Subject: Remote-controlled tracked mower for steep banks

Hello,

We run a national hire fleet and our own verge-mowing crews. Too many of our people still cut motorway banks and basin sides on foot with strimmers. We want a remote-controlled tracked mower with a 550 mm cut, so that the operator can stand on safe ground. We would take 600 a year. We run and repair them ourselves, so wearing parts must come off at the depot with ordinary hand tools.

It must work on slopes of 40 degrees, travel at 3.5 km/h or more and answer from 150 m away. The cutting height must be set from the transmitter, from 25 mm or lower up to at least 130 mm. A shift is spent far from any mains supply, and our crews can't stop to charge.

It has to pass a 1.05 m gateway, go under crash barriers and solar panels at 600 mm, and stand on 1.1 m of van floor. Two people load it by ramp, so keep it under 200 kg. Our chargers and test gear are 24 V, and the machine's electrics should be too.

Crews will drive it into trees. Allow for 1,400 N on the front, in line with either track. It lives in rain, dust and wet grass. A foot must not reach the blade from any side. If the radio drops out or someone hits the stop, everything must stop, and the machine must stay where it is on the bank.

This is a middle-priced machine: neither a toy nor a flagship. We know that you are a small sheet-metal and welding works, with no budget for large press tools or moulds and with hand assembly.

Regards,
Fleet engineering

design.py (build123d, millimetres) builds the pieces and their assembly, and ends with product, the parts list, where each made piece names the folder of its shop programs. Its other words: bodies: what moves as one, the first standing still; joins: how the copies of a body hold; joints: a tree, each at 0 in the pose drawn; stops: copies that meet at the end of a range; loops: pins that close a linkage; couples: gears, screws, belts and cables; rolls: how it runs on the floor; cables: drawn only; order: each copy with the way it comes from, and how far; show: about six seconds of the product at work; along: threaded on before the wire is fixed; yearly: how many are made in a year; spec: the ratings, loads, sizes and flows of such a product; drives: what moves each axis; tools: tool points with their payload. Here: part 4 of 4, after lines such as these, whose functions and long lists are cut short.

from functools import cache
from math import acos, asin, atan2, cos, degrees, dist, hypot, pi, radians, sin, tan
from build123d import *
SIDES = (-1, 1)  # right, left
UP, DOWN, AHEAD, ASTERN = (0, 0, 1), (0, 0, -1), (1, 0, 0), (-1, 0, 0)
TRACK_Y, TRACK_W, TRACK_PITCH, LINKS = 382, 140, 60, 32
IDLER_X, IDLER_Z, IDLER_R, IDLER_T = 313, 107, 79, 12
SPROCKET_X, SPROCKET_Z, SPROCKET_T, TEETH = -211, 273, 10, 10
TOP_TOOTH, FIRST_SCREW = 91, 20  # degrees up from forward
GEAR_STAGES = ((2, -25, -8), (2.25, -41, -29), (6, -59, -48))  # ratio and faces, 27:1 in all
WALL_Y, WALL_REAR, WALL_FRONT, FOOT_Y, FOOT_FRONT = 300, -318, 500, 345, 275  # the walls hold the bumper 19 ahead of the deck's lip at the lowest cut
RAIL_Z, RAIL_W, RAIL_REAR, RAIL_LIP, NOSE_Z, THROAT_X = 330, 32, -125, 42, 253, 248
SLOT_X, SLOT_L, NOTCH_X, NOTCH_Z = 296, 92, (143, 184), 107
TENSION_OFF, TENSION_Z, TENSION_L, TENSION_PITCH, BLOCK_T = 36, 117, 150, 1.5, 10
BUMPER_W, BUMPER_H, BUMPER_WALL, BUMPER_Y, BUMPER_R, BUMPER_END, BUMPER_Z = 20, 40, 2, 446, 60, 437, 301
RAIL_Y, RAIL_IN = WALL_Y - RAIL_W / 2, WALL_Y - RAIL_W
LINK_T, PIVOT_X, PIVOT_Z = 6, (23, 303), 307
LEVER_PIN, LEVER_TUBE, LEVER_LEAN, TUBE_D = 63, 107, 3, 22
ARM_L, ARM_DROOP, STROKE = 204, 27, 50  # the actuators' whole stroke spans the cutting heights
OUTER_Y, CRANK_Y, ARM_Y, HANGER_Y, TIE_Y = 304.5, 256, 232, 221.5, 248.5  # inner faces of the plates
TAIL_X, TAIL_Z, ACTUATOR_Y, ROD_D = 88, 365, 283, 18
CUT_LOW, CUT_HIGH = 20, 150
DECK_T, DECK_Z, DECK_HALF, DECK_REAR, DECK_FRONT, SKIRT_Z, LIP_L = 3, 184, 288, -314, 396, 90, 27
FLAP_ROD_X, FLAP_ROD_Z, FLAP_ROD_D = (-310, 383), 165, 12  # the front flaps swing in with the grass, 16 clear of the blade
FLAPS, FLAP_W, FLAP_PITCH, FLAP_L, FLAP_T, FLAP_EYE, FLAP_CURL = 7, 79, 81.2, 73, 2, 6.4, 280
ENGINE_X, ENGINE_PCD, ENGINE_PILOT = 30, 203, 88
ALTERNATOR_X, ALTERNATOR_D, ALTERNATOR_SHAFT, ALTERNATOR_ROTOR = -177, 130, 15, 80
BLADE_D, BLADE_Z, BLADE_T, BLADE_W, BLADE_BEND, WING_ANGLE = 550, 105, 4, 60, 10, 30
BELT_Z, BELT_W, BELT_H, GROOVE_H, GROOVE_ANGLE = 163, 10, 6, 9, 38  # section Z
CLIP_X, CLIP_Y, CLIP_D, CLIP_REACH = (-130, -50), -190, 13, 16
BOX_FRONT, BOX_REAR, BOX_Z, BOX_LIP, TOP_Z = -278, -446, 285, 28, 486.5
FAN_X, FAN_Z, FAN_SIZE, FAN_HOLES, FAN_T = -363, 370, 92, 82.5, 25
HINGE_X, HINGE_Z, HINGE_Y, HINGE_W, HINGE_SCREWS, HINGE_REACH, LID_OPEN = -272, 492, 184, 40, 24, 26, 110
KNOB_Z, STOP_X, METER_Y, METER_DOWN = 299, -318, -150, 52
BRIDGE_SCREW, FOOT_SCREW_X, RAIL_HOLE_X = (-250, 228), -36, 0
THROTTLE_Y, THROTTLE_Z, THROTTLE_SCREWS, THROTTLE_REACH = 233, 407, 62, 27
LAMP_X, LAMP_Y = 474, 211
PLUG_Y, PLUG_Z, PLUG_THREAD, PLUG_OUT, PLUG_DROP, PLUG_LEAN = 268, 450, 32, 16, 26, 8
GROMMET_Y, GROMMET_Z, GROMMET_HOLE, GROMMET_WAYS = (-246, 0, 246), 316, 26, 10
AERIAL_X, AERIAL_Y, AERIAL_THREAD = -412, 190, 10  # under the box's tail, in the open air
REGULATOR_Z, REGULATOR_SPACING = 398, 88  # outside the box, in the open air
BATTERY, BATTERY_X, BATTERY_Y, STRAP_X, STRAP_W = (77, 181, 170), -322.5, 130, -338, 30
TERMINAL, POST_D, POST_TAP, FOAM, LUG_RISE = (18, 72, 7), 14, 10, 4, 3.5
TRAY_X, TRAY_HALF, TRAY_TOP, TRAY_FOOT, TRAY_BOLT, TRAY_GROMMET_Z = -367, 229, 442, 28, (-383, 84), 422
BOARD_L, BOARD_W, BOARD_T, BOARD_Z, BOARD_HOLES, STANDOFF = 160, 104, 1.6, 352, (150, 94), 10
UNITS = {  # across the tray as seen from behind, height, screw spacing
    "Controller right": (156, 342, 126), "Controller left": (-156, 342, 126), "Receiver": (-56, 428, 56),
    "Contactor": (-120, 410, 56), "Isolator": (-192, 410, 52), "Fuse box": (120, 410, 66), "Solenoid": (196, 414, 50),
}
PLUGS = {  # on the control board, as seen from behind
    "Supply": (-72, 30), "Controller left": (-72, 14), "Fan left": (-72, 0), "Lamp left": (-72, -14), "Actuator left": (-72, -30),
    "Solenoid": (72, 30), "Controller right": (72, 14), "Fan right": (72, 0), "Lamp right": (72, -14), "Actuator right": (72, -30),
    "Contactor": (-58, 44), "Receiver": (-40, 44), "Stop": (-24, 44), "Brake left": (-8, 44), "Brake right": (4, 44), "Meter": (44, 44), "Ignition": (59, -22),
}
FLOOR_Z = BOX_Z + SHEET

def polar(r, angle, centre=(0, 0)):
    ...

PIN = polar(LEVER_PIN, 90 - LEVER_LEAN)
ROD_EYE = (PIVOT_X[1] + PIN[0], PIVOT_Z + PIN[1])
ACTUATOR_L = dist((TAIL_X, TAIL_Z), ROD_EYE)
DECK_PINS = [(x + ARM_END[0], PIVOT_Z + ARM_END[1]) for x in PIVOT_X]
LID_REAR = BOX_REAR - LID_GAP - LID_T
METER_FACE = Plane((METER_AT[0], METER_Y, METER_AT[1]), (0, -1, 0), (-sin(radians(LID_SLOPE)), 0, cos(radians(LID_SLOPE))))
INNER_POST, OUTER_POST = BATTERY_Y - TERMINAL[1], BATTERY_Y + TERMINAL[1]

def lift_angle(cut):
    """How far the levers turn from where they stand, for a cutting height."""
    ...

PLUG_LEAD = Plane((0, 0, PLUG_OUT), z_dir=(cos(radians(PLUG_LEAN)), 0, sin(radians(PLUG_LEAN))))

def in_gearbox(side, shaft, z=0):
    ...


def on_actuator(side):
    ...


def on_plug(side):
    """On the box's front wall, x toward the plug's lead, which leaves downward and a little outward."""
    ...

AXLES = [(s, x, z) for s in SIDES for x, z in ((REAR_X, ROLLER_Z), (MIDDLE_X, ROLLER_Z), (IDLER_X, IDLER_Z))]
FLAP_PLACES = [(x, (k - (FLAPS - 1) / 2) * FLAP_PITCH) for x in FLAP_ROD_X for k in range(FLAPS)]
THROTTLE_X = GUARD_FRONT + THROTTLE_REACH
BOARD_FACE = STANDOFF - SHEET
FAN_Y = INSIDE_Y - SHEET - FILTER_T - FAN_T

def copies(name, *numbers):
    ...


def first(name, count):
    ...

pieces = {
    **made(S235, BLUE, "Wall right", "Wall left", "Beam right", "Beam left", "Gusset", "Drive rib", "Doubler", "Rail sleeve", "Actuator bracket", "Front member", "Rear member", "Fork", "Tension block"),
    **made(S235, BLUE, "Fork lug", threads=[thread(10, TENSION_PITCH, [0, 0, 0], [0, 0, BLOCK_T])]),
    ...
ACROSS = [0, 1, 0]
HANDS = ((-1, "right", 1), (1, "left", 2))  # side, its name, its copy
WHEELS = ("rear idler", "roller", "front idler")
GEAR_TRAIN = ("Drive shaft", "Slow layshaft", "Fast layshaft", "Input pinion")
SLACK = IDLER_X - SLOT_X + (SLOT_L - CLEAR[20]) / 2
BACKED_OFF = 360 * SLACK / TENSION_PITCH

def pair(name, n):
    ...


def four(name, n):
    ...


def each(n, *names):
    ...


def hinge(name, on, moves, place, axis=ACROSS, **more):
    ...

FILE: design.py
def on_tension_screw(side, hand, nut, **more):
    """As the nuts are backed off, the fork and its screw follow, so that they stay by the block."""
    return {"name": f"{hand} {nut}", "type": "screw", "on": f"{hand} fork", "moves": f"{hand} {nut}", "at": [NOTCH_X[0], side * (TRACK_Y + TENSION_OFF), TENSION_Z],
            "axis": list(AHEAD), "pitch": TENSION_PITCH, "range": [0, BACKED_OFF], **more}


def put(what, way=None, travel=60, **more):
    step = {"put": [what] if isinstance(what, str) else what, **more}
    return {**step, "from": list(way), "travel": travel} if way else step


def group(name, steps, way=None, travel=60, **more):
    return [{"group": name, "steps": steps}, put("@" + name, way, travel, **more)]


def stroke(cut):
    return dist((TAIL_X, TAIL_Z), polar(LEVER_PIN, 90 - LEVER_LEAN - lift_angle(cut), (PIVOT_X[1], PIVOT_Z))) - ACTUATOR_L


def pivot_in(side, k, bolt):
    return put(f"Pivot bush-{k}", (0, -side, 0), 50), put(bolt, (0, side, 0), 120), put(f"Pivot nut-{k}", (0, -side, 0), 30)


ENGINE_PARTS = each(1, "Crankcase", "Valve cover", "Shroud", "Recoil cover", "Air cleaner", "Muffler", "Fuel tank", "Dipstick", "Starter", "Plug cap")
DECK_FRAME = [*each(1, "Deck tube", "Flap stop", "Engine pad"), *first("Deck rib", 2), *first("Deck stay", 2)]
bodies = {
    "frame": [],
    "levers": [*first("Outer lever", 2), *first("Inner lever", 2), "Cross tube-1", *first("Rod bolt", 2), *first("Rod spacer", 4), *first("Rod washer", 2),
               *(copy for k in (2, 4) for copy in each(k, "Lift arm", "Crank hub", "Tie bush", "Tie washer", "Tie nut"))],
    "deck": ["Deck-1", *first("Hanger", 4), *first("Hanger bolt", 2), *first("Hanger screw", 2), *copies("Eye bush", 3, 4, 5, 6), *first("Hanger washer", 8), *four("Pivot nut", 2), *first("Flap rod", 2), *first("Flap bolt", 4),
             *copies("Thrust washer", *range(3, 11)), *DECK_FRAME, "Belt cover-1", *first("Belt cover nut", 6), *first("Belt cover bolt", 6), "Pad bolt-1", *first("Slot bolt", 2), *first("Slot nut", 2),
             *ENGINE_PARTS, *first("Recoil nut", 3), "Alternator-1", "Alternator stator-1", *first("Deck bolt", 2), *first("Slot washer", 2), "Belt-1", *(copy for n in (1, 2) for copy in each(n, "Cable clip", "Clip bolt", "Clip nut"))],
    "blade": [*each(1, "Crankshaft", "Crank key", "Engine pulley", "Blade adapter", "Blade", "Blade washer", "Blade bolt"), *first("Blade screw", 2)],
    "alternator": each(1, "Alternator shaft", "Alternator key", "Alternator pulley", "Pulley washer", "Pulley nut"),
    "lid": [*each(1, "Lid", "Meter", "Stop collar", "Stop contacts"), *first("Hinge leaf", 2), *four("Hinge nut", 2), *four("Hinge screw", 2)],
    "knob": ["Knob-1"],
    "stop button": ["Stop button-1"],
    "throttle": ["Throttle lever-1"],
    **{f"flap {n}": [f"Flap-{n}"] for n in range(1, 2 * FLAPS + 1)},
}
joints = [
    hinge("lift", "frame", "levers", (PIVOT_X[1], 0, PIVOT_Z)),
    hinge("deck", "levers", "deck", (DECK_PINS[1][0], 0, DECK_PINS[1][1])),
    hinge("blade", "deck", "blade", (ENGINE_X, 0, BELT_Z), DOWN),
    hinge("alternator", "deck", "alternator", (ALTERNATOR_X, 0, BELT_Z), DOWN),
    {"name": "knob", "type": "screw", "on": "frame", "moves": "knob", "at": [LID_REAR, 0, KNOB_Z], "axis": list(ASTERN), "pitch": 1, "range": [0, 3600], "comes_out": True},
    hinge("lid", "frame", "lid", (HINGE_X, 0, HINGE_Z), range=[0, LID_OPEN], after={"knob": 3600}, holds_by=["Hinge base-1", "Hinge leaf-1"]),
    {"name": "stop button", "type": "slide", "on": "lid", "moves": "stop button", "at": [STOP_X, 0, TOP_Z], "axis": list(DOWN), "range": [0, 4], "holds_by": ["Stop collar-1", "Stop button-1"]},
    hinge("throttle", "frame", "throttle", (THROTTLE_X, THROTTLE_Y, THROTTLE_Z), range=[0, 60], holds_by=["Throttle-1", "Throttle lever-1"]),
    *(hinge(f"flap {n}", "deck", f"flap {n}", (x, y, FLAP_ROD_Z), slack=True, holds_by="load") for n, (x, y) in enumerate(FLAP_PLACES, 1)),
]
# Frame, wheels, levers and deck are MAG welded; clinch nuts and standoffs are pressed into their sheets.
# Screws without a lock nut are set with thread locker. The axle nuts take 80 N m, on faces that are masked from the powder coat;
# the hangers are masked round their slots too. The nuts of the rod and tail bolts take 8 N m against their shoulders.
# The M14 nuts take 50 N m, as they clamp bronze bushes; the blade bolt takes 50 N m, and the slotted nuts 100 N m and on to the next slot.
joins = [
    ["Box-1", "Rear member-1", "weld"], ["Meter-1", "Lid-1", "snap"], ["Lid seal-1", "Box-1", "glue"],
    *([f"Terminal boot-{k}", f"Battery-{n}", "press"] for k, n in ((1, 1), (2, 1), (3, 2))),
    *([copy, "Deck-1", "weld"] for copy in DECK_FRAME),
    *([copy, f"Deck rib-{n}", "weld"] for n in (1, 2) for copy in (*DECK_FRAME[:3], f"Deck stay-{n}")),
    *([f"Belt cover nut-{k}", f"Deck rib-{(k + 2) // 3}", "press"] for k in range(1, 7)),
    *([foam, backing, "glue"] for foam, backing in zip(first("Battery pad", 6), ["Tray-1"] * 2 + ["Box-1"] * 2 + first("Battery strap", 2))),
    *([nut, "Box-1", "press"] for nut in first("Clinch nut", 7) + copies("Clinch nut", 10, 11) + four("Hinge nut", 1)),
    *([f"Clinch nut-{11 + n}", f"Wall {hand}-1", "press"] for _, hand, n in HANDS),
    *([nut, "Deck-1", "press"] for nut in first("Clip nut", 2)),
    *([rubber, "Box-1", "press"] for rubber in first("Box grommet", 3)),  # their grooves grip the sheet
    *([nut, "Tray-1", "press"] for nut in copies("Clinch nut", 8, 9) + first("Unit nut", 14) + first("Standoff", 4)),
    *([nut, "Lid-1", "press"] for nut in four("Hinge nut", 2)),
    *([f"Hanger-{k}", "Deck-1", "weld"] for k in range(1, 5)),
    *([f"Lift arm-{k}", f"Crank hub-{k}", "weld"] for k in range(1, 5)),
    *([f"Outer ring-{k}", f"Wheel hub-{(k + 1) // 2}", "press"] for k in range(1, 13)),
]
loops, couples, drives = [], [{"follows": "alternator", "drive": "blade", "between": ["Alternator pulley-1", "Engine pulley-1"], "belt": "Belt-1"}], []
sides, wheels_in, drives_in, cranks_in, lift_in = [], [], [], [], []

for s, hand, n in HANDS:
    out, within, wall_copy, beam_copy = (0, s, 0), (0, -s, 0), f"Wall {hand}-1", f"Beam {hand}-1"
    rear, front, gussets = 2 * n - 1, 2 * n, [*pair("Gusset", n), f"Drive rib-{n}"]
    bodies |= {
        f"{hand} sprocket": [*each(n, "Drive shaft", "Drive key", "Sprocket hub", "Sprocket", "Hub washer", "Slotted nut", "Split pin"), *four("Sprocket screw", n)],
        f"{hand} crank": [f"Rear lever-{n}", f"Tie bolt-{n}", f"Tie washer-{n + 4}", *each(rear, "Lift arm", "Crank hub", "Tie bush", "Tie washer", "Tie nut")],
        f"{hand} tie rod": [f"Tie rod-{n}"],
        f"{hand} actuator": each(n, "Actuator case", "Actuator tube"),
        f"{hand} rod": [f"Actuator rod-{n}"],
        f"{hand} slow layshaft": [f"Slow layshaft-{n}"],
        f"{hand} fast layshaft": [f"Fast layshaft-{n}"],
        f"{hand} rotor": each(n, "Input pinion", "Motor rotor"),
        f"{hand} fork": [*each(n, "Fork", "Fork lug", "Tension screw"), *pair("Idler spacer", n), *pair("Inner ring", 3 * n), *each(3 * n, "Inner spacer", "Axle bolt", "Axle nut")],
        f"{hand} tension nut": [f"Tension nut-{rear}", f"Tension washer-{n}"],
        f"{hand} lock nut": [f"Tension nut-{front}"],
    }
    train = list(zip((f"{hand} {name}" for name in ("track", "slow layshaft", "fast layshaft", "rotor")), each(n, *GEAR_TRAIN)))
    for k, ((driven, wheel), (name, pinion)) in enumerate(zip(train, train[1:])):
        joints.append(hinge(name, "frame", name, in_gearbox(s, k + 1, GEAR_STAGES[k][2]).position))
        couples.append({"follows": name, "drive": driven, "ratio": -GEAR_STAGES[k][0], "between": [pinion, wheel], "unit": True})
    joints += [
        hinge(f"{hand} track", "frame", f"{hand} sprocket", (SPROCKET_X, s * TRACK_Y, SPROCKET_Z)),
        hinge(f"{hand} crank", "frame", f"{hand} crank", (PIVOT_X[0], s * CRANK_Y, PIVOT_Z)),
        hinge(f"{hand} tie rod", "levers", f"{hand} tie rod", (ROD_EYE[0], s * TIE_Y, ROD_EYE[1])),
        hinge(f"{hand} tail", "frame", f"{hand} actuator", (TAIL_X, s * ACTUATOR_Y, TAIL_Z)),
        {"name": f"{hand} actuator", "type": "slide", "on": f"{hand} actuator", "moves": f"{hand} rod", "at": [TAIL_X, s * ACTUATOR_Y, TAIL_Z],
         "axis": [(ROD_EYE[0] - TAIL_X) / ACTUATOR_L, 0, (ROD_EYE[1] - TAIL_Z) / ACTUATOR_L], "range": [stroke(CUT_LOW), stroke(CUT_LOW) + STROKE]},
        {"name": f"{hand} tensioner", "type": "slide", "on": "frame", "moves": f"{hand} fork", "at": [IDLER_X, s * TRACK_Y, IDLER_Z],
         "axis": list(AHEAD), "range": [-SLACK, 0], "after": {f"{hand} tension nut": BACKED_OFF, f"{hand} lock nut": BACKED_OFF}, "holds_by": [f"Axle nut-{3 * n}", beam_copy]},
        on_tension_screw(s, hand, "tension nut", after={f"{hand} lock nut": BACKED_OFF}, holds_by=[f"Tension nut-{front}", f"Tension washer-{n}"]),
        on_tension_screw(s, hand, "lock nut"),
    ]
    loops += [
        {"between": [f"{hand} rod", "levers"], "at": [ROD_EYE[0], s * ACTUATOR_Y, ROD_EYE[1]], "axis": ACROSS},
        {"between": [f"{hand} tie rod", f"{hand} crank"], "at": [PIVOT_X[0] + PIN[0], s * TIE_Y, ROD_EYE[1]], "axis": ACROSS},
        {"between": [f"{hand} crank", "deck"], "at": [DECK_PINS[0][0], s * ARM_Y, DECK_PINS[0][1]], "axis": ACROSS},
    ]
    drives += [
        {"joint": f"{hand} track", "by": each(n, "Motor stator", "Motor rotor"), "rated": 75, "peak": 140, "speed": 666, "brake": True},
        {"joint": f"{hand} actuator", "by": each(n, "Actuator tube", "Actuator rod"), "rated": 1500, "peak": 2000, "speed": 7, "brake": True},  # its screw locks itself
    ]
    joins += [[copy, wall_copy, "weld"] for copy in (beam_copy, *gussets, f"Doubler-{n}", *pair("Rail sleeve", n), f"Actuator bracket-{n}", "Front member-1", f"Box end {hand}-1")]
    joins += [["Rear member-1", f"Doubler-{n}", "weld"], [*each(n, "Fork lug", "Fork"), "weld"], [f"Box end {hand}-1", "Box-1", "weld"], *([copy, beam_copy, "weld"] for copy in (*gussets, f"Tension block-{n}"))]
    joins += [[f"Rear lever-{n}", f"Crank hub-{rear}", "weld"], [f"Inner lever-{n}", f"Crank hub-{front}", "weld"], [f"Inner lever-{n}", "Cross tube-1", "weld"], [f"Outer lever-{n}", "Cross tube-1", "weld"]]
    sides.append(group(f"{hand} side", [put(beam_copy), put(f"Tension block-{n}", DOWN, 80), put(wall_copy, UP), put(pair("Rail sleeve", n), DOWN, 40), put(gussets, out, 90), put(f"Doubler-{n}", within), put(f"Actuator bracket-{n}", UP)],
                       out if s > 0 else None))
    on_the_screw = (put(copy, ASTERN) for copy in (f"Tension nut-{front}", f"Tension washer-{n}", f"Tension nut-{rear}"))
    wheels_in += group(f"{hand} fork", [put(f"Fork-{n}"), put(f"Fork lug-{n}", UP, 50), put(f"Tension screw-{n}", AHEAD, 240), *on_the_screw], AHEAD, 260)
    for k, (name, (_, x, z)) in enumerate(zip(WHEELS, AXLES)):
        axle, roller = 3 * n - 2 + k, 2 * n - 1 + k
        rims, spacers = (pair("Roller dish", roller), pair("Roller spacer", roller)) if k < 2 else ([f"Idler disc-{n}"], pair("Idler spacer", n))
        bodies[f"{hand} {name}"] = [f"Wheel hub-{axle}", *rims, *pair("Outer ring", axle)]
        joints.append(hinge(f"{hand} {name}", "frame" if k < 2 else f"{hand} fork", f"{hand} {name}", (x, s * TRACK_Y, z)))
        couples.append({"follows": f"{hand} {name}", "drive": f"{hand} track", "between": [rims[0], f"Sprocket-{n}"], "belt": f"Track-{n}"})
        joins += [[rim, f"Wheel hub-{axle}", "weld"] for rim in rims]
        steps = [put(f"Wheel hub-{axle}"), *(put(rim, (0, way, 0), 80) for rim, way in zip(rims, SIDES)), put(each(2 * axle - 1, "Inner ring", "Outer ring"), (0, -1, 0)),
                 put(f"Inner spacer-{axle}", ACROSS, 110), put(each(2 * axle, "Inner ring", "Outer ring"), ACROSS), *(put(ring, (0, way, 0)) for ring, way in zip(spacers, SIDES))]
        wheels_in += group(f"{hand} {name}", steps, DOWN, 180)
        wheels_in += [put(f"Axle bolt-{axle}", out, 170), put(f"Axle nut-{axle}", within, 40)]
    drives_in += [
        *group(f"{hand} gearmotor", [put(each(n, "Gear case", "Boss cap", *GEAR_TRAIN)), put(each(n, "Track motor", "Motor cap", "Motor stator", "Motor winding", "Motor rotor"), within), put(four("Motor screw", n), out, 70)],
               path=[[0, -s * 140, 0], [0, 0, 300]]),
        put(four("Gear bolt", n), out, 40),
        put(f"Drive key-{n}", (cos(radians(FIRST_SCREW)), 0, sin(radians(FIRST_SCREW))), 15),
        *group(f"{hand} sprocket", [put(f"Sprocket hub-{n}"), put(f"Sprocket-{n}", within), put(four("Sprocket screw", n), within, 40)], out, 90),
        put(f"Hub washer-{n}", out), put(f"Slotted nut-{n}", out), put(f"Split pin-{n}", (-cos(radians(FIRST_SCREW)), 0, -sin(radians(FIRST_SCREW))), 40),
    ]
    inner_washer, outer_washer = pair("Thrust washer", front)
    cranks_in += [  # the rear cranks are pinned to the deck on the bench
        *group(f"{hand} crank", [put(f"Crank hub-{rear}"), put(f"Rear lever-{n}", out), put(f"Lift arm-{rear}", within), put(inner_washer, within), put(f"Eye bush-{rear + 2}", within), put(outer_washer, out)], out),
        put(f"Hanger washer-{rear}", out), put(f"Hanger bolt-{n}", out), put(f"Hanger washer-{rear + 4}", within, 25), put(f"Pivot nut-{rear + 4}", within, 25),
    ]
    lift_in += [
        put(each(n, "Actuator case", "Actuator tube", "Actuator rod"), (-1, 0, 1), 120, turn={"at": [ROD_EYE[0], 0, ROD_EYE[1]], "axis": ACROSS, "angle": 20}), put(f"Tail bolt-{n}", within, 45), put(f"Tail washer-{n}", out, 30), put(f"Tail nut-{n}", out, 30),
        put(pair("Rod spacer", n), AHEAD, 30), put([f"Rod washer-{n}", f"Tie washer-{n + 4}"], out, 20), put([f"Rod bolt-{n}", f"Tie bolt-{n}"], out, 90),
        *(put(what, path=[[0, -s * 30, 0], [-45, 0, 0], [0, 0, 200]]) for what in (pair("Tie bush", n), f"Tie rod-{n}", pair("Tie washer", n), pair("Tie nut", n))),
    ]
drives.append({"joint": "blade", "by": ["Crankcase-1", "Crankshaft-1"], "rated": 13, "peak": 14, "speed": 19200})

lever_steps = [put("Cross tube-1")]
for s, hand, n in HANDS:
    lever_steps += [*group(f"{hand} lever", [put(f"Crank hub-{2 * n}"), put(f"Inner lever-{n}", (0, s, 0)), put(f"Lift arm-{2 * n}", (0, -s, 0))], (0, s, 0), 90), put(f"Outer lever-{n}", (0, s, 0))]
for s, hand, n in HANDS:
    inner_washer, outer_washer = pair("Thrust washer", 2 * n + 1)
    lever_steps += [put(f"Eye bush-{n}", path=[[0, -s * 14, 0], [0, 0, -60]]), put(inner_washer, (0, -s, 0)), put(f"Eye bush-{2 * n + 2}", (0, -s, 0)), put(outer_washer, (0, s, 0), 20)]

order = [
    *sides[0], put("Front member-1", AHEAD), put("Rear member-1", ASTERN), *sides[1],
    *group("box", [put("Box-1"), put(first("Clinch nut", 6), DOWN, 10), put("Clinch nut-7", AHEAD, 10), put(four("Hinge nut", 1) + copies("Clinch nut", 10, 11), ASTERN, 10), put("Box end right-1", (0, -1, 0)), put("Box end left-1", ACROSS)], UP, 100),
    *(put(each(n, "Motor socket", "Motor plug"), AHEAD, 20) for n in (1, 2)), put(first("Bulkhead nut", 2), ASTERN, 15), put(first("Box grommet", 3), AHEAD, 20), put(first("Rail grommet", 2), UP, 20),
    put(copies("Clinch nut", 12, 13), DOWN, 10), put("Regulator-1", AHEAD), put(copies("Cover bolt", 11, 12), AHEAD, 20),
    *wheels_in, *drives_in,
    *(put(each(n, "Lamp", "Lamp lens"), UP, 100) for n in (1, 2)), put("Lamp hood-1", UP, 100), put(first("Hood bolt", 2), UP, 30), put(first("Member nut", 4), DOWN),
    *group("bumper", [put("Bumper-1"), put(first("Bumper sleeve", 4), ASTERN, 25)], AHEAD, 120), put(first("Bumper bolt", 4), AHEAD), put(first("Bumper nut", 4), ASTERN),
    *group("levers", lever_steps, UP, 200), put("Thrust washer-2", DOWN), put("Thrust washer-1", ACROSS),
    *(step for s, _, n in HANDS for step in pivot_in(s, 2 * n, f"Front pivot bolt-{n}")),
    *group("deck", [
        put("Deck-1"), put(first("Hanger", 4), UP), put(DECK_FRAME[:3], DOWN, 100),
        *(step for n in (1, 2) for step in group(f"rib {n}", [put(f"Deck rib-{n}"), put(copies("Belt cover nut", 3 * n - 2, 3 * n - 1, 3 * n), UP)], DOWN, 100)), put(first("Deck stay", 2), DOWN, 100),
        put(first("Clip nut", 2), DOWN, 10), put(first("Cable clip", 2), UP, 20), put(first("Clip bolt", 2), UP, 20),
        put(ENGINE_PARTS + ["Crankshaft-1"], UP, 100), put(copies("Recoil nut", 1, 3), UP, 100), put("Recoil nut-2", path=[[0, 0, 10], [10, -50, 0], [0, 0, 100]]),
        put(each(1, "Alternator", "Alternator stator", "Alternator shaft"), UP, 300), put([*first("Deck bolt", 2), "Pad bolt-1"], DOWN),
        put(first("Slot bolt", 2), DOWN, 100), put(first("Slot washer", 2), UP, 20), put(first("Slot nut", 2), UP, 20),
        put("Crank key-1", ACROSS, 15), put("Alternator key-1", AHEAD, 15), put(["Engine pulley-1", "Alternator pulley-1"], DOWN, 80), put("Pulley washer-1", DOWN), put("Pulley nut-1", DOWN),
        put("Belt-1", in_place="wound"),  # endless; it is worked over the rims with the alternator slid forward
        put("Belt cover-1", DOWN), put(first("Belt cover bolt", 6), DOWN), put("Blade adapter-1", DOWN), put("Blade-1", DOWN), put(first("Blade screw", 2) + ["Blade washer-1"], DOWN), put("Blade bolt-1", DOWN),
        *(step for row in (1, 2) for step in group(f"flaps {row}", [put(f"Flap rod-{row}"), *(put(f"Flap-{(row - 1) * FLAPS + k}", ACROSS, 600) for k in range(1, FLAPS + 1))], DOWN, 100)),
        put(copies("Flap bolt", 1, 3), (0, -1, 0), 30), put(copies("Flap bolt", 2, 4), ACROSS, 30), *cranks_in,
    ], DOWN, 450),
    *(step for s, _, n in HANDS for step in (put(f"Thrust washer-{2 * n + 10}", UP), put(f"Thrust washer-{2 * n + 9}", (0, -s, 0), 20), *pivot_in(s, 2 * n - 1, f"Rear pivot bolt-{n}"))),
    *(step for s, hand, n in HANDS for step in (*group(f"{hand} hanger screw", [put(f"Hanger screw-{n}"), put(f"Hanger washer-{2 * n}", (0, -s, 0))], path=[[0, s * 43, 0], [400, 0, 0]]),
                                                put(f"Hanger washer-{2 * n + 4}", (0, -s, 0), 25), put(f"Pivot nut-{2 * n + 4}", (0, -s, 0), 25))),
    *lift_in,
    put(first("Aerial", 2), DOWN, 20), put(first("Aerial nut", 2), UP, 20), put("Fan filter-1", ACROSS), put("Fan filter-2", (0, -1, 0)),
    put("Fan-1", ACROSS), put("Fan-2", (0, -1, 0)), put(four("Fan screw", 1), (0, -1, 0), 40), put(four("Fan screw", 2), ACROSS, 40), put(four("Fan nut", 1), ACROSS, 15), put(four("Fan nut", 2), (0, -1, 0), 15),
    put("Socket-1", ACROSS), put(first("Socket screw", 2), ACROSS, 20), put(first("Socket nut", 2), (0, -1, 0), 15),
    *group("tray", [put("Tray-1"), put(copies("Clinch nut", 8, 9), UP, 10), put(first("Unit nut", 14) + first("Standoff", 4), AHEAD, 20), put("Tray grommet-1", ASTERN, 20), put(first("Battery pad", 2), AHEAD, 20),
                    put([*first("Controller", 2), *each(1, "Receiver", "Contactor", "Isolator", "Fuse box", "Solenoid")], ASTERN), put(first("Unit screw", 14), ASTERN),
                    put("Control board-1", ASTERN), put(first("Board screw", 4), ASTERN)], UP, 220),
    put(copies("Cover bolt", 5, 6), DOWN, 20), put(pair("Battery pad", 2), ASTERN, 20), put(first("Battery", 2), UP, 220),
    *(step for n in (1, 2) for step in group(f"strap {n}", [put(f"Battery strap-{n}"), put(f"Battery pad-{n + 4}", DOWN, 20)], UP, 220)), put(first("Cover bolt", 4), UP, 20),
    put(["Battery fuse-1", *first("Terminal boot", 3), "Lid seal-1"], UP), put("Post bolt-1", UP),
    put(first("Hinge base", 2) + first("Hinge leaf", 2), UP), put(four("Hinge screw", 1), AHEAD, 20),
    put(first("Track", 2), in_place="wound"),  # endless; they are worked over the wheels with the idlers slid back
    *group("bridge", [put("Bridge cover-1"), put(["Throttle-1", "Throttle lever-1"], AHEAD), put(first("Throttle bolt", 2), AHEAD, 20), put(first("Throttle nut", 2), ASTERN, 20)], UP, 200),
    put(copies("Cover bolt", 7, 8, 9, 10), UP, 20),
    *group("lid", [put("Lid-1"), put(four("Hinge nut", 2), DOWN, 10), put("Meter-1", METER_FACE.z_dir), put(["Stop collar-1", "Stop button-1"], UP), put("Stop contacts-1", DOWN)], ASTERN, 200),
    put(four("Hinge screw", 2), UP, 20), put("Knob-1", ASTERN, 30),
]


def run(d, body, *corners):
    """Points and directions of a cable that is tied to one body, with its corners rounded."""
    points = [Vector(c) for c in corners]
    ways = [(b - a).normalized() for a, b in zip(points, points[1:])]
    stations = [(points[0], ways[0])]
    for corner, a, b in zip(points[1:], ways, ways[1:]):
        reach = 3.3 * d * tan(radians(a.get_angle(b)) / 2)
        stations += [(corner - a * reach, a), (corner + b * reach, b)]
    return [[body, list(p), list(way)] for p, way in stations + [(points[-1], ways[-1])]]


def cable(d, colour, *corners, **moving):
    """A cable along the frame; it may go on in a free loop to a body that moves."""
    through = run(d, "frame", *corners)
    for body, more in moving.items():
        through += run(d, body, *more)
    return {"d": d, "finish": f"{colour} rubber", "through": through}


def behind(depth, y, z):
    """A place behind the tray."""
    return TRAY_X - depth, y, z


def terminal(name, u, v, depth):
    return behind(depth, -UNITS[name][0] - u, UNITS[name][1] + v)


def plug(name, depth):
    """From a plug of the control board straight back."""
    u, v = PLUGS[name]
    return behind(BOARD_FACE + BOARD_T, -u, BOARD_Z + v), behind(depth, -u, BOARD_Z + v)


def post(y):
    """On a battery's terminal."""
    return BATTERY_X + TERMINAL[0], y, FLOOR_Z + BATTERY[2] + TERMINAL[2] + LUG_RISE


# Supply
#   24 V battery rail: two 12 V 24 Ah blocks in series. The fuse block on the plus post has 150 A for the isolator, 16 mm2;
#     50 A for the regulator, 6 mm2; and 15 A for the charging socket, 1.5 mm2. The other three posts have boots.
#   Charging, on the battery's side of the isolator: alternator, lead 3 x 6 mm2, regulator, two single cores, at a constant 28 V
#     and up to 36 A; or a 5 A charger at the socket, with the machine off. Level mowing draws about 16 A; the battery covers climbs.
#   Isolator with its 125 A thermal breaker: it feeds all that follows, so opening it also drops the ignition relay and stops the engine.
#   24 V drive rail, 2 x 49 A, 2 x 91 A for 10 s: through the contactor to an 80 A slow fuse on each controller, 16 mm2.
#   Fuse box: 60 A starter, 10 mm2; 15 A control board, 1.5 mm2.
#   24 V auxiliary rail, 9 A: behind the control board's own 10 A fuse.
#   24 V safe rail, 7.5 A of these: behind the stop button and the board's self-holding relay.
#   5 V logic rail, 1 A: from the board's converter to its microcontroller and the receiver.
# Loads and inputs: on the board each kind of lead has a plug of its own series or pin count
#   Track motors: their controller, three 10 mm2 silicone cores in an orange sleeve, 120 A plug; Hall sensors: the controller, black lead.
#   Brakes, 0.6 A each: the safe rail and a transistor each on the board, two-core leads. They lift only while the tracks drive.
#   Controllers: speed and direction from the board and enable from the safe rail, four-core leads.
#     On long climbs the board lowers the speed as the battery's voltage falls.
#   Receiver: three-core lead to the board; two coaxial leads to the aerials under the box's tail.
#   Actuators, 2.1 A each: the safe rail and two reversing relays, two-core leads in the rails; their end switches are built in.
#   Starter, 40 A: the solenoid, red lead, back by the engine's earth lead; solenoid coil: the safe rail and a relay.
#   Ignition: earthed by a relay on the board whenever that drops, as it does in travel mode. Lamps, 0.75 A each: a relay on the board, leads on the rails' sleeves.
#   Fans and contactor coil: the safe rail and two transistors. Meter: the auxiliary rail.
#   Stop button: it cuts the safe rail, so the contactor opens, the brakes fall, actuators and starter are dead and the ignition is earthed.
#     Releasing it starts nothing: the holding relay stays out until the transmitter's reset, with the sticks centred, pulses it in.
# The leads to the deck hang free from the box to the first clip, with slack for the lowest cut.
cables = [
    cable(7, "black", post(-INNER_POST), (-292, -25, 467.5), (-292, 25, 467.5), post(INNER_POST)),
    cable(7, "red", post(OUTER_POST + 13), post(242), (-368, 242, 467.5), behind(38, 216, 434), terminal("Isolator", -11, -10, 37.5)),
    cable(7, "red", terminal("Isolator", 11, -10, 37.5), terminal("Contactor", -11, 0, 41.5)),
    cable(7, "red", terminal("Contactor", 11, 0, 41.5), terminal("Controller left", 40, 27, 45.5)),
    cable(7, "red", terminal("Contactor", 11, 0, 41.5), behind(56, 70, 392), behind(56, -60, 384), terminal("Controller right", -40, 27, 45.5)),
    cable(7, "black", post(-OUTER_POST), post(-242), (-368, -242, 467.5), behind(46, -212, 428), terminal("Controller right", 40, 27, 45.5)),

    cable(7, "black", terminal("Controller right", 40, 27, 45.5), behind(73, -190, 345), behind(73, 190, 345), terminal("Controller left", -40, 27, 45.5)),
    cable(7, "red", terminal("Contactor", -11, 0, 41.5), behind(66, 110, 412), behind(60, -100, 420), terminal("Fuse box", -20, 10, 21)),
    cable(6, "red", terminal("Fuse box", 16, 0, 21), behind(56, -136, 410), behind(56, -222, 396), terminal("Solenoid", 12, -28, 20)),
    cable(6, "black", terminal("Fuse box", -8, 12, 21), behind(52, -112, 422), behind(52, -190, 414), terminal("Controller right", 40, 27, 45)),
    cable(3, "red", *plug("Supply", 34), behind(34, 40, 389), behind(34, -100, 390), terminal("Fuse box", -20, -20, 21)),
    cable(3, "black", *plug("Supply", 52), behind(52, 176, 380), terminal("Controller left", -40, 27, 43.5)),
    cable(3, "black", *plug("Contactor", 22), behind(22, 80, 404), terminal("Contactor", 22, -6, 22)),
    cable(3, "black", *plug("Receiver", 32), behind(32, 44, 428), terminal("Receiver", 12, 0, 14)),
    cable(3, "black", *plug("Solenoid", 44), behind(44, -160, 394), terminal("Solenoid", -17, -14, 30)),
    cable(3, "red", (-321, 278, 437), (-321, 252, 437), (-315, 228, 461), (-315, OUTER_POST + 13, 461)),
    cable(3, "black", (-330, 278, 437), (-330, 240, 437), behind(10, 235, 441), behind(44, 226, 392), terminal("Controller left", -40, 27, 43.5)),
    cable(4, "black", *plug("Stop", 34), behind(34, 5, 427), (-335, 5, 427), (-287, 24, 440), (-286, 28, 466), (-286, 50, 466),
          lid=[(-292, 125, 479), (-292, 145, 479), (-322, 145, 479), (-322, 45, 479), (-322, 28, 465), (-322, 15, 465)]),
    cable(3, "black", *plug("Meter", 50), behind(50, -1, 430), (-335, -1, 430), (-287, -24, 440), (-286, -28, 466), (-286, -50, 466),
          lid=[(-292, -125, 479), (-292, -150, 479), (-358, -150, 476), tuple(METER_FACE.from_local_coords((0, 13.8, -8)))]),
    cable(4.5, "red", (-312, OUTER_POST - 77, 462), (-312, 104, 462), (-289, 76, 461), (-289, 14, 459), (-296, 14, 410), (-312, 5, 360), (-312, 5, 321), (-252, 5, 321), (-252, 5, REGULATOR_Z - 36)),
    cable(4.5, "black", terminal("Fuse box", -27, 16, 16), behind(22, -6, 425), (-336, -6, 425), (-336, 14, 380), (-336, 5, 311), (-258, 5, 311), (-256, 14, 335), (-256, 14, REGULATOR_Z - 36)),
    cable(10, "black", (-258, 30, REGULATOR_Z - 36), (-258, 30, 326), (-258, 70, 326),
          deck=[(-240, 170, 274), (-240, 170, 240), (ALTERNATOR_X, 120, 240), (ALTERNATOR_X, ALTERNATOR_D / 2, 240)]),
    cable(6, "red", terminal("Solenoid", -9, -33, 20), behind(50, -176, 383), behind(50, -120, 400), behind(42, 5, 420), (-325, 5, 420), (-325, -5, 321), (-254, -5, 321), (-254, -150, 321),
          deck=[(-250, CLIP_Y - 3, 225), (-250, CLIP_Y - 3, 190), (20, CLIP_Y - 3, 190), (64, -114, 190), (64, -114, DECK_Z + 74)]),
    cable(6, "black", terminal("Fuse box", -27, 8, 7), behind(27, -5, 418), (-342, -5, 418), (-342, -5, 311), (-254, -5, 311), (-254, -145, 311),
          deck=[(-250, CLIP_Y + 3, 225), (-250, CLIP_Y + 3, 190), (-10, CLIP_Y + 3, 190), (30, -130, 190), (30, -87, 190)]),
    cable(3, "black", *plug("Ignition", 28), behind(28, 0, 413), (-352, 0, 413), (-352, 0, GROMMET_Z), (-243, 0, GROMMET_Z), (-243, -145, GROMMET_Z),
          deck=[(-244, CLIP_Y, 225), (-244, CLIP_Y, 194.5), (-30, CLIP_Y, 194.5), (0, -82, 194.5)]),
    cable(5, "black", (THROTTLE_X, THROTTLE_Y - 8.5, THROTTLE_Z - 32), (THROTTLE_X, THROTTLE_Y - 8.5, THROTTLE_Z - 50),
          deck=[(-20, 190, 250), (-20, 190, 225), (-10, 140, 225), (-10, 125, 318), (ENGINE_X - 6, 125, 318)]),
]
for s, hand, n in HANDS:
    cables += [
        cable(13, "orange", terminal(f"Controller {hand}", -s * 57, 18, 18), behind(18, s * 250, 364), (-336, s * PLUG_Y, PLUG_Z), (BOX_FRONT - 10, s * PLUG_Y, PLUG_Z)),
        cable(13, "orange", *((on_plug(s) * PLUG_LEAD.location * Pos(0, 0, reach)).position for reach in (PLUG_DROP, PLUG_DROP + 12)),
              (-269, s * 284, 337), (-269, s * 110, 337), (-235, s * 110, 372)),
        cable(4, "black", terminal(f"Controller {hand}", -s * 12, 27, 42), behind(58, s * 168, 369), behind(58, s * 170, 340), behind(58, s * 241, 321), (-258, s * 241, 321), (-240, s * 200, 330), (-215, s * 110, 330), (-206, s * 110, 351)),
        cable(4, "black", *plug(f"Controller {hand}", 62), behind(62, s * 144, 369), terminal(f"Controller {hand}", s * 12, 27, 42)),
        cable(3, "black", *plug(f"Fan {hand}", 46), behind(46, s * 228, 350), behind(38, s * 250, 345), (FAN_X - 43, s * FAN_Y, FAN_Z - 28)),
        cable(4, "black", *plug(f"Lamp {hand}", 65), behind(65, s * 251, 311), (-269, s * 251, 311), (-256, s * 239, 298), (-150, s * 239, 298), (-132, s * 291, 292), (-90, s * 292, 321.6),
              (LAMP_X - 49, s * 292, 321.6), (LAMP_X - 36, s * 286, 280), (LAMP_X - 22, s * 225, 280), (LAMP_X - 22, s * 225, RAIL_Z + 13)),
        cable(5, "black", *plug(f"Actuator {hand}", 52), behind(52, s * 241, 311), (-267, s * 241, 311), (-248, s * 232, 310), (-144, s * 237, 310), (-131, s * RAIL_Y, 305), (RAIL_HOLE_X, s * RAIL_Y, 305), (RAIL_HOLE_X, s * RAIL_Y, 337), (8, s * RAIL_Y, 347),
              **{f"{hand} actuator": [(on_actuator(s) * Pos(x, 0, 46)).position for x in (-8, 3)]}),
        cable(3, "black", *plug(f"Brake {hand}", 66), behind(66, s * 90, 326), behind(70, s * 246, GROMMET_Z), (-262, s * 246, GROMMET_Z), (-240, s * 200, 325), (-200, s * 92, 326), (-196, s * 92, 360)),
        cable(2, "black", terminal("Receiver", -s * 12, 12, 5), behind(5, 56 + s * 12, 449), behind(5, s * 233, 449), behind(5, s * 233, 303), (AERIAL_X, s * AERIAL_Y, 303), (AERIAL_X, s * AERIAL_Y, BOX_Z + 10)),
    ]

product = {
    "name": "Remote-controlled tracked mower",
    "yearly": 600,
    "pieces": pieces, "bodies": bodies, "joins": joins, "joints": joints, "loops": loops, "couples": couples, "drives": drives, "order": order, "cables": cables,
    "stops": [{"joint": "lid", "at": LID_OPEN, "between": ["Hinge leaf-1", "Hinge base-1"]}],
    "rolls": {"along": list(AHEAD), "wheels": [[f"{hand} roller", f"Roller dish-{4 * n - 1}"] for _, hand, n in HANDS]},
    "tools": [{"on": "Blade-1", "at": [ENGINE_X, 0, BLADE_Z], "payload_kg": 0}],
    "show": [
        {"move": {"right actuator": stroke(CUT_HIGH), "blade": 360}, "seconds": 0.8},
        {"move": {"right actuator": stroke(CUT_LOW), "blade": 1440}, "seconds": 1.3},
        {"move": {"roll": TEETH * TRACK_PITCH, "right track": 360, "left track": 360, "blade": 3240}, "seconds": 1.8, "steady": True},
        {"move": {"right actuator": 0, "blade": 3960}, "seconds": 0.8},
        {"move": {"roll": 0, "right track": 0, "left track": 0, "blade": 5400}, "seconds": 1.5, "steady": True},
    ],
    "spec": {
        "grams": 150000, "volts": 24,
        "loads": [{"joint": "right track", "newton_metres": 140}, {"joint": "blade", "newton_metres": 14},
                  {"on": "Bumper-1", "newtons": 1400, "way": list(ASTERN), "at": [WALL_FRONT + BUMPER_W, -TRACK_Y, BUMPER_Z]}],  # driven into a tree with all that the tracks grip
    },
}
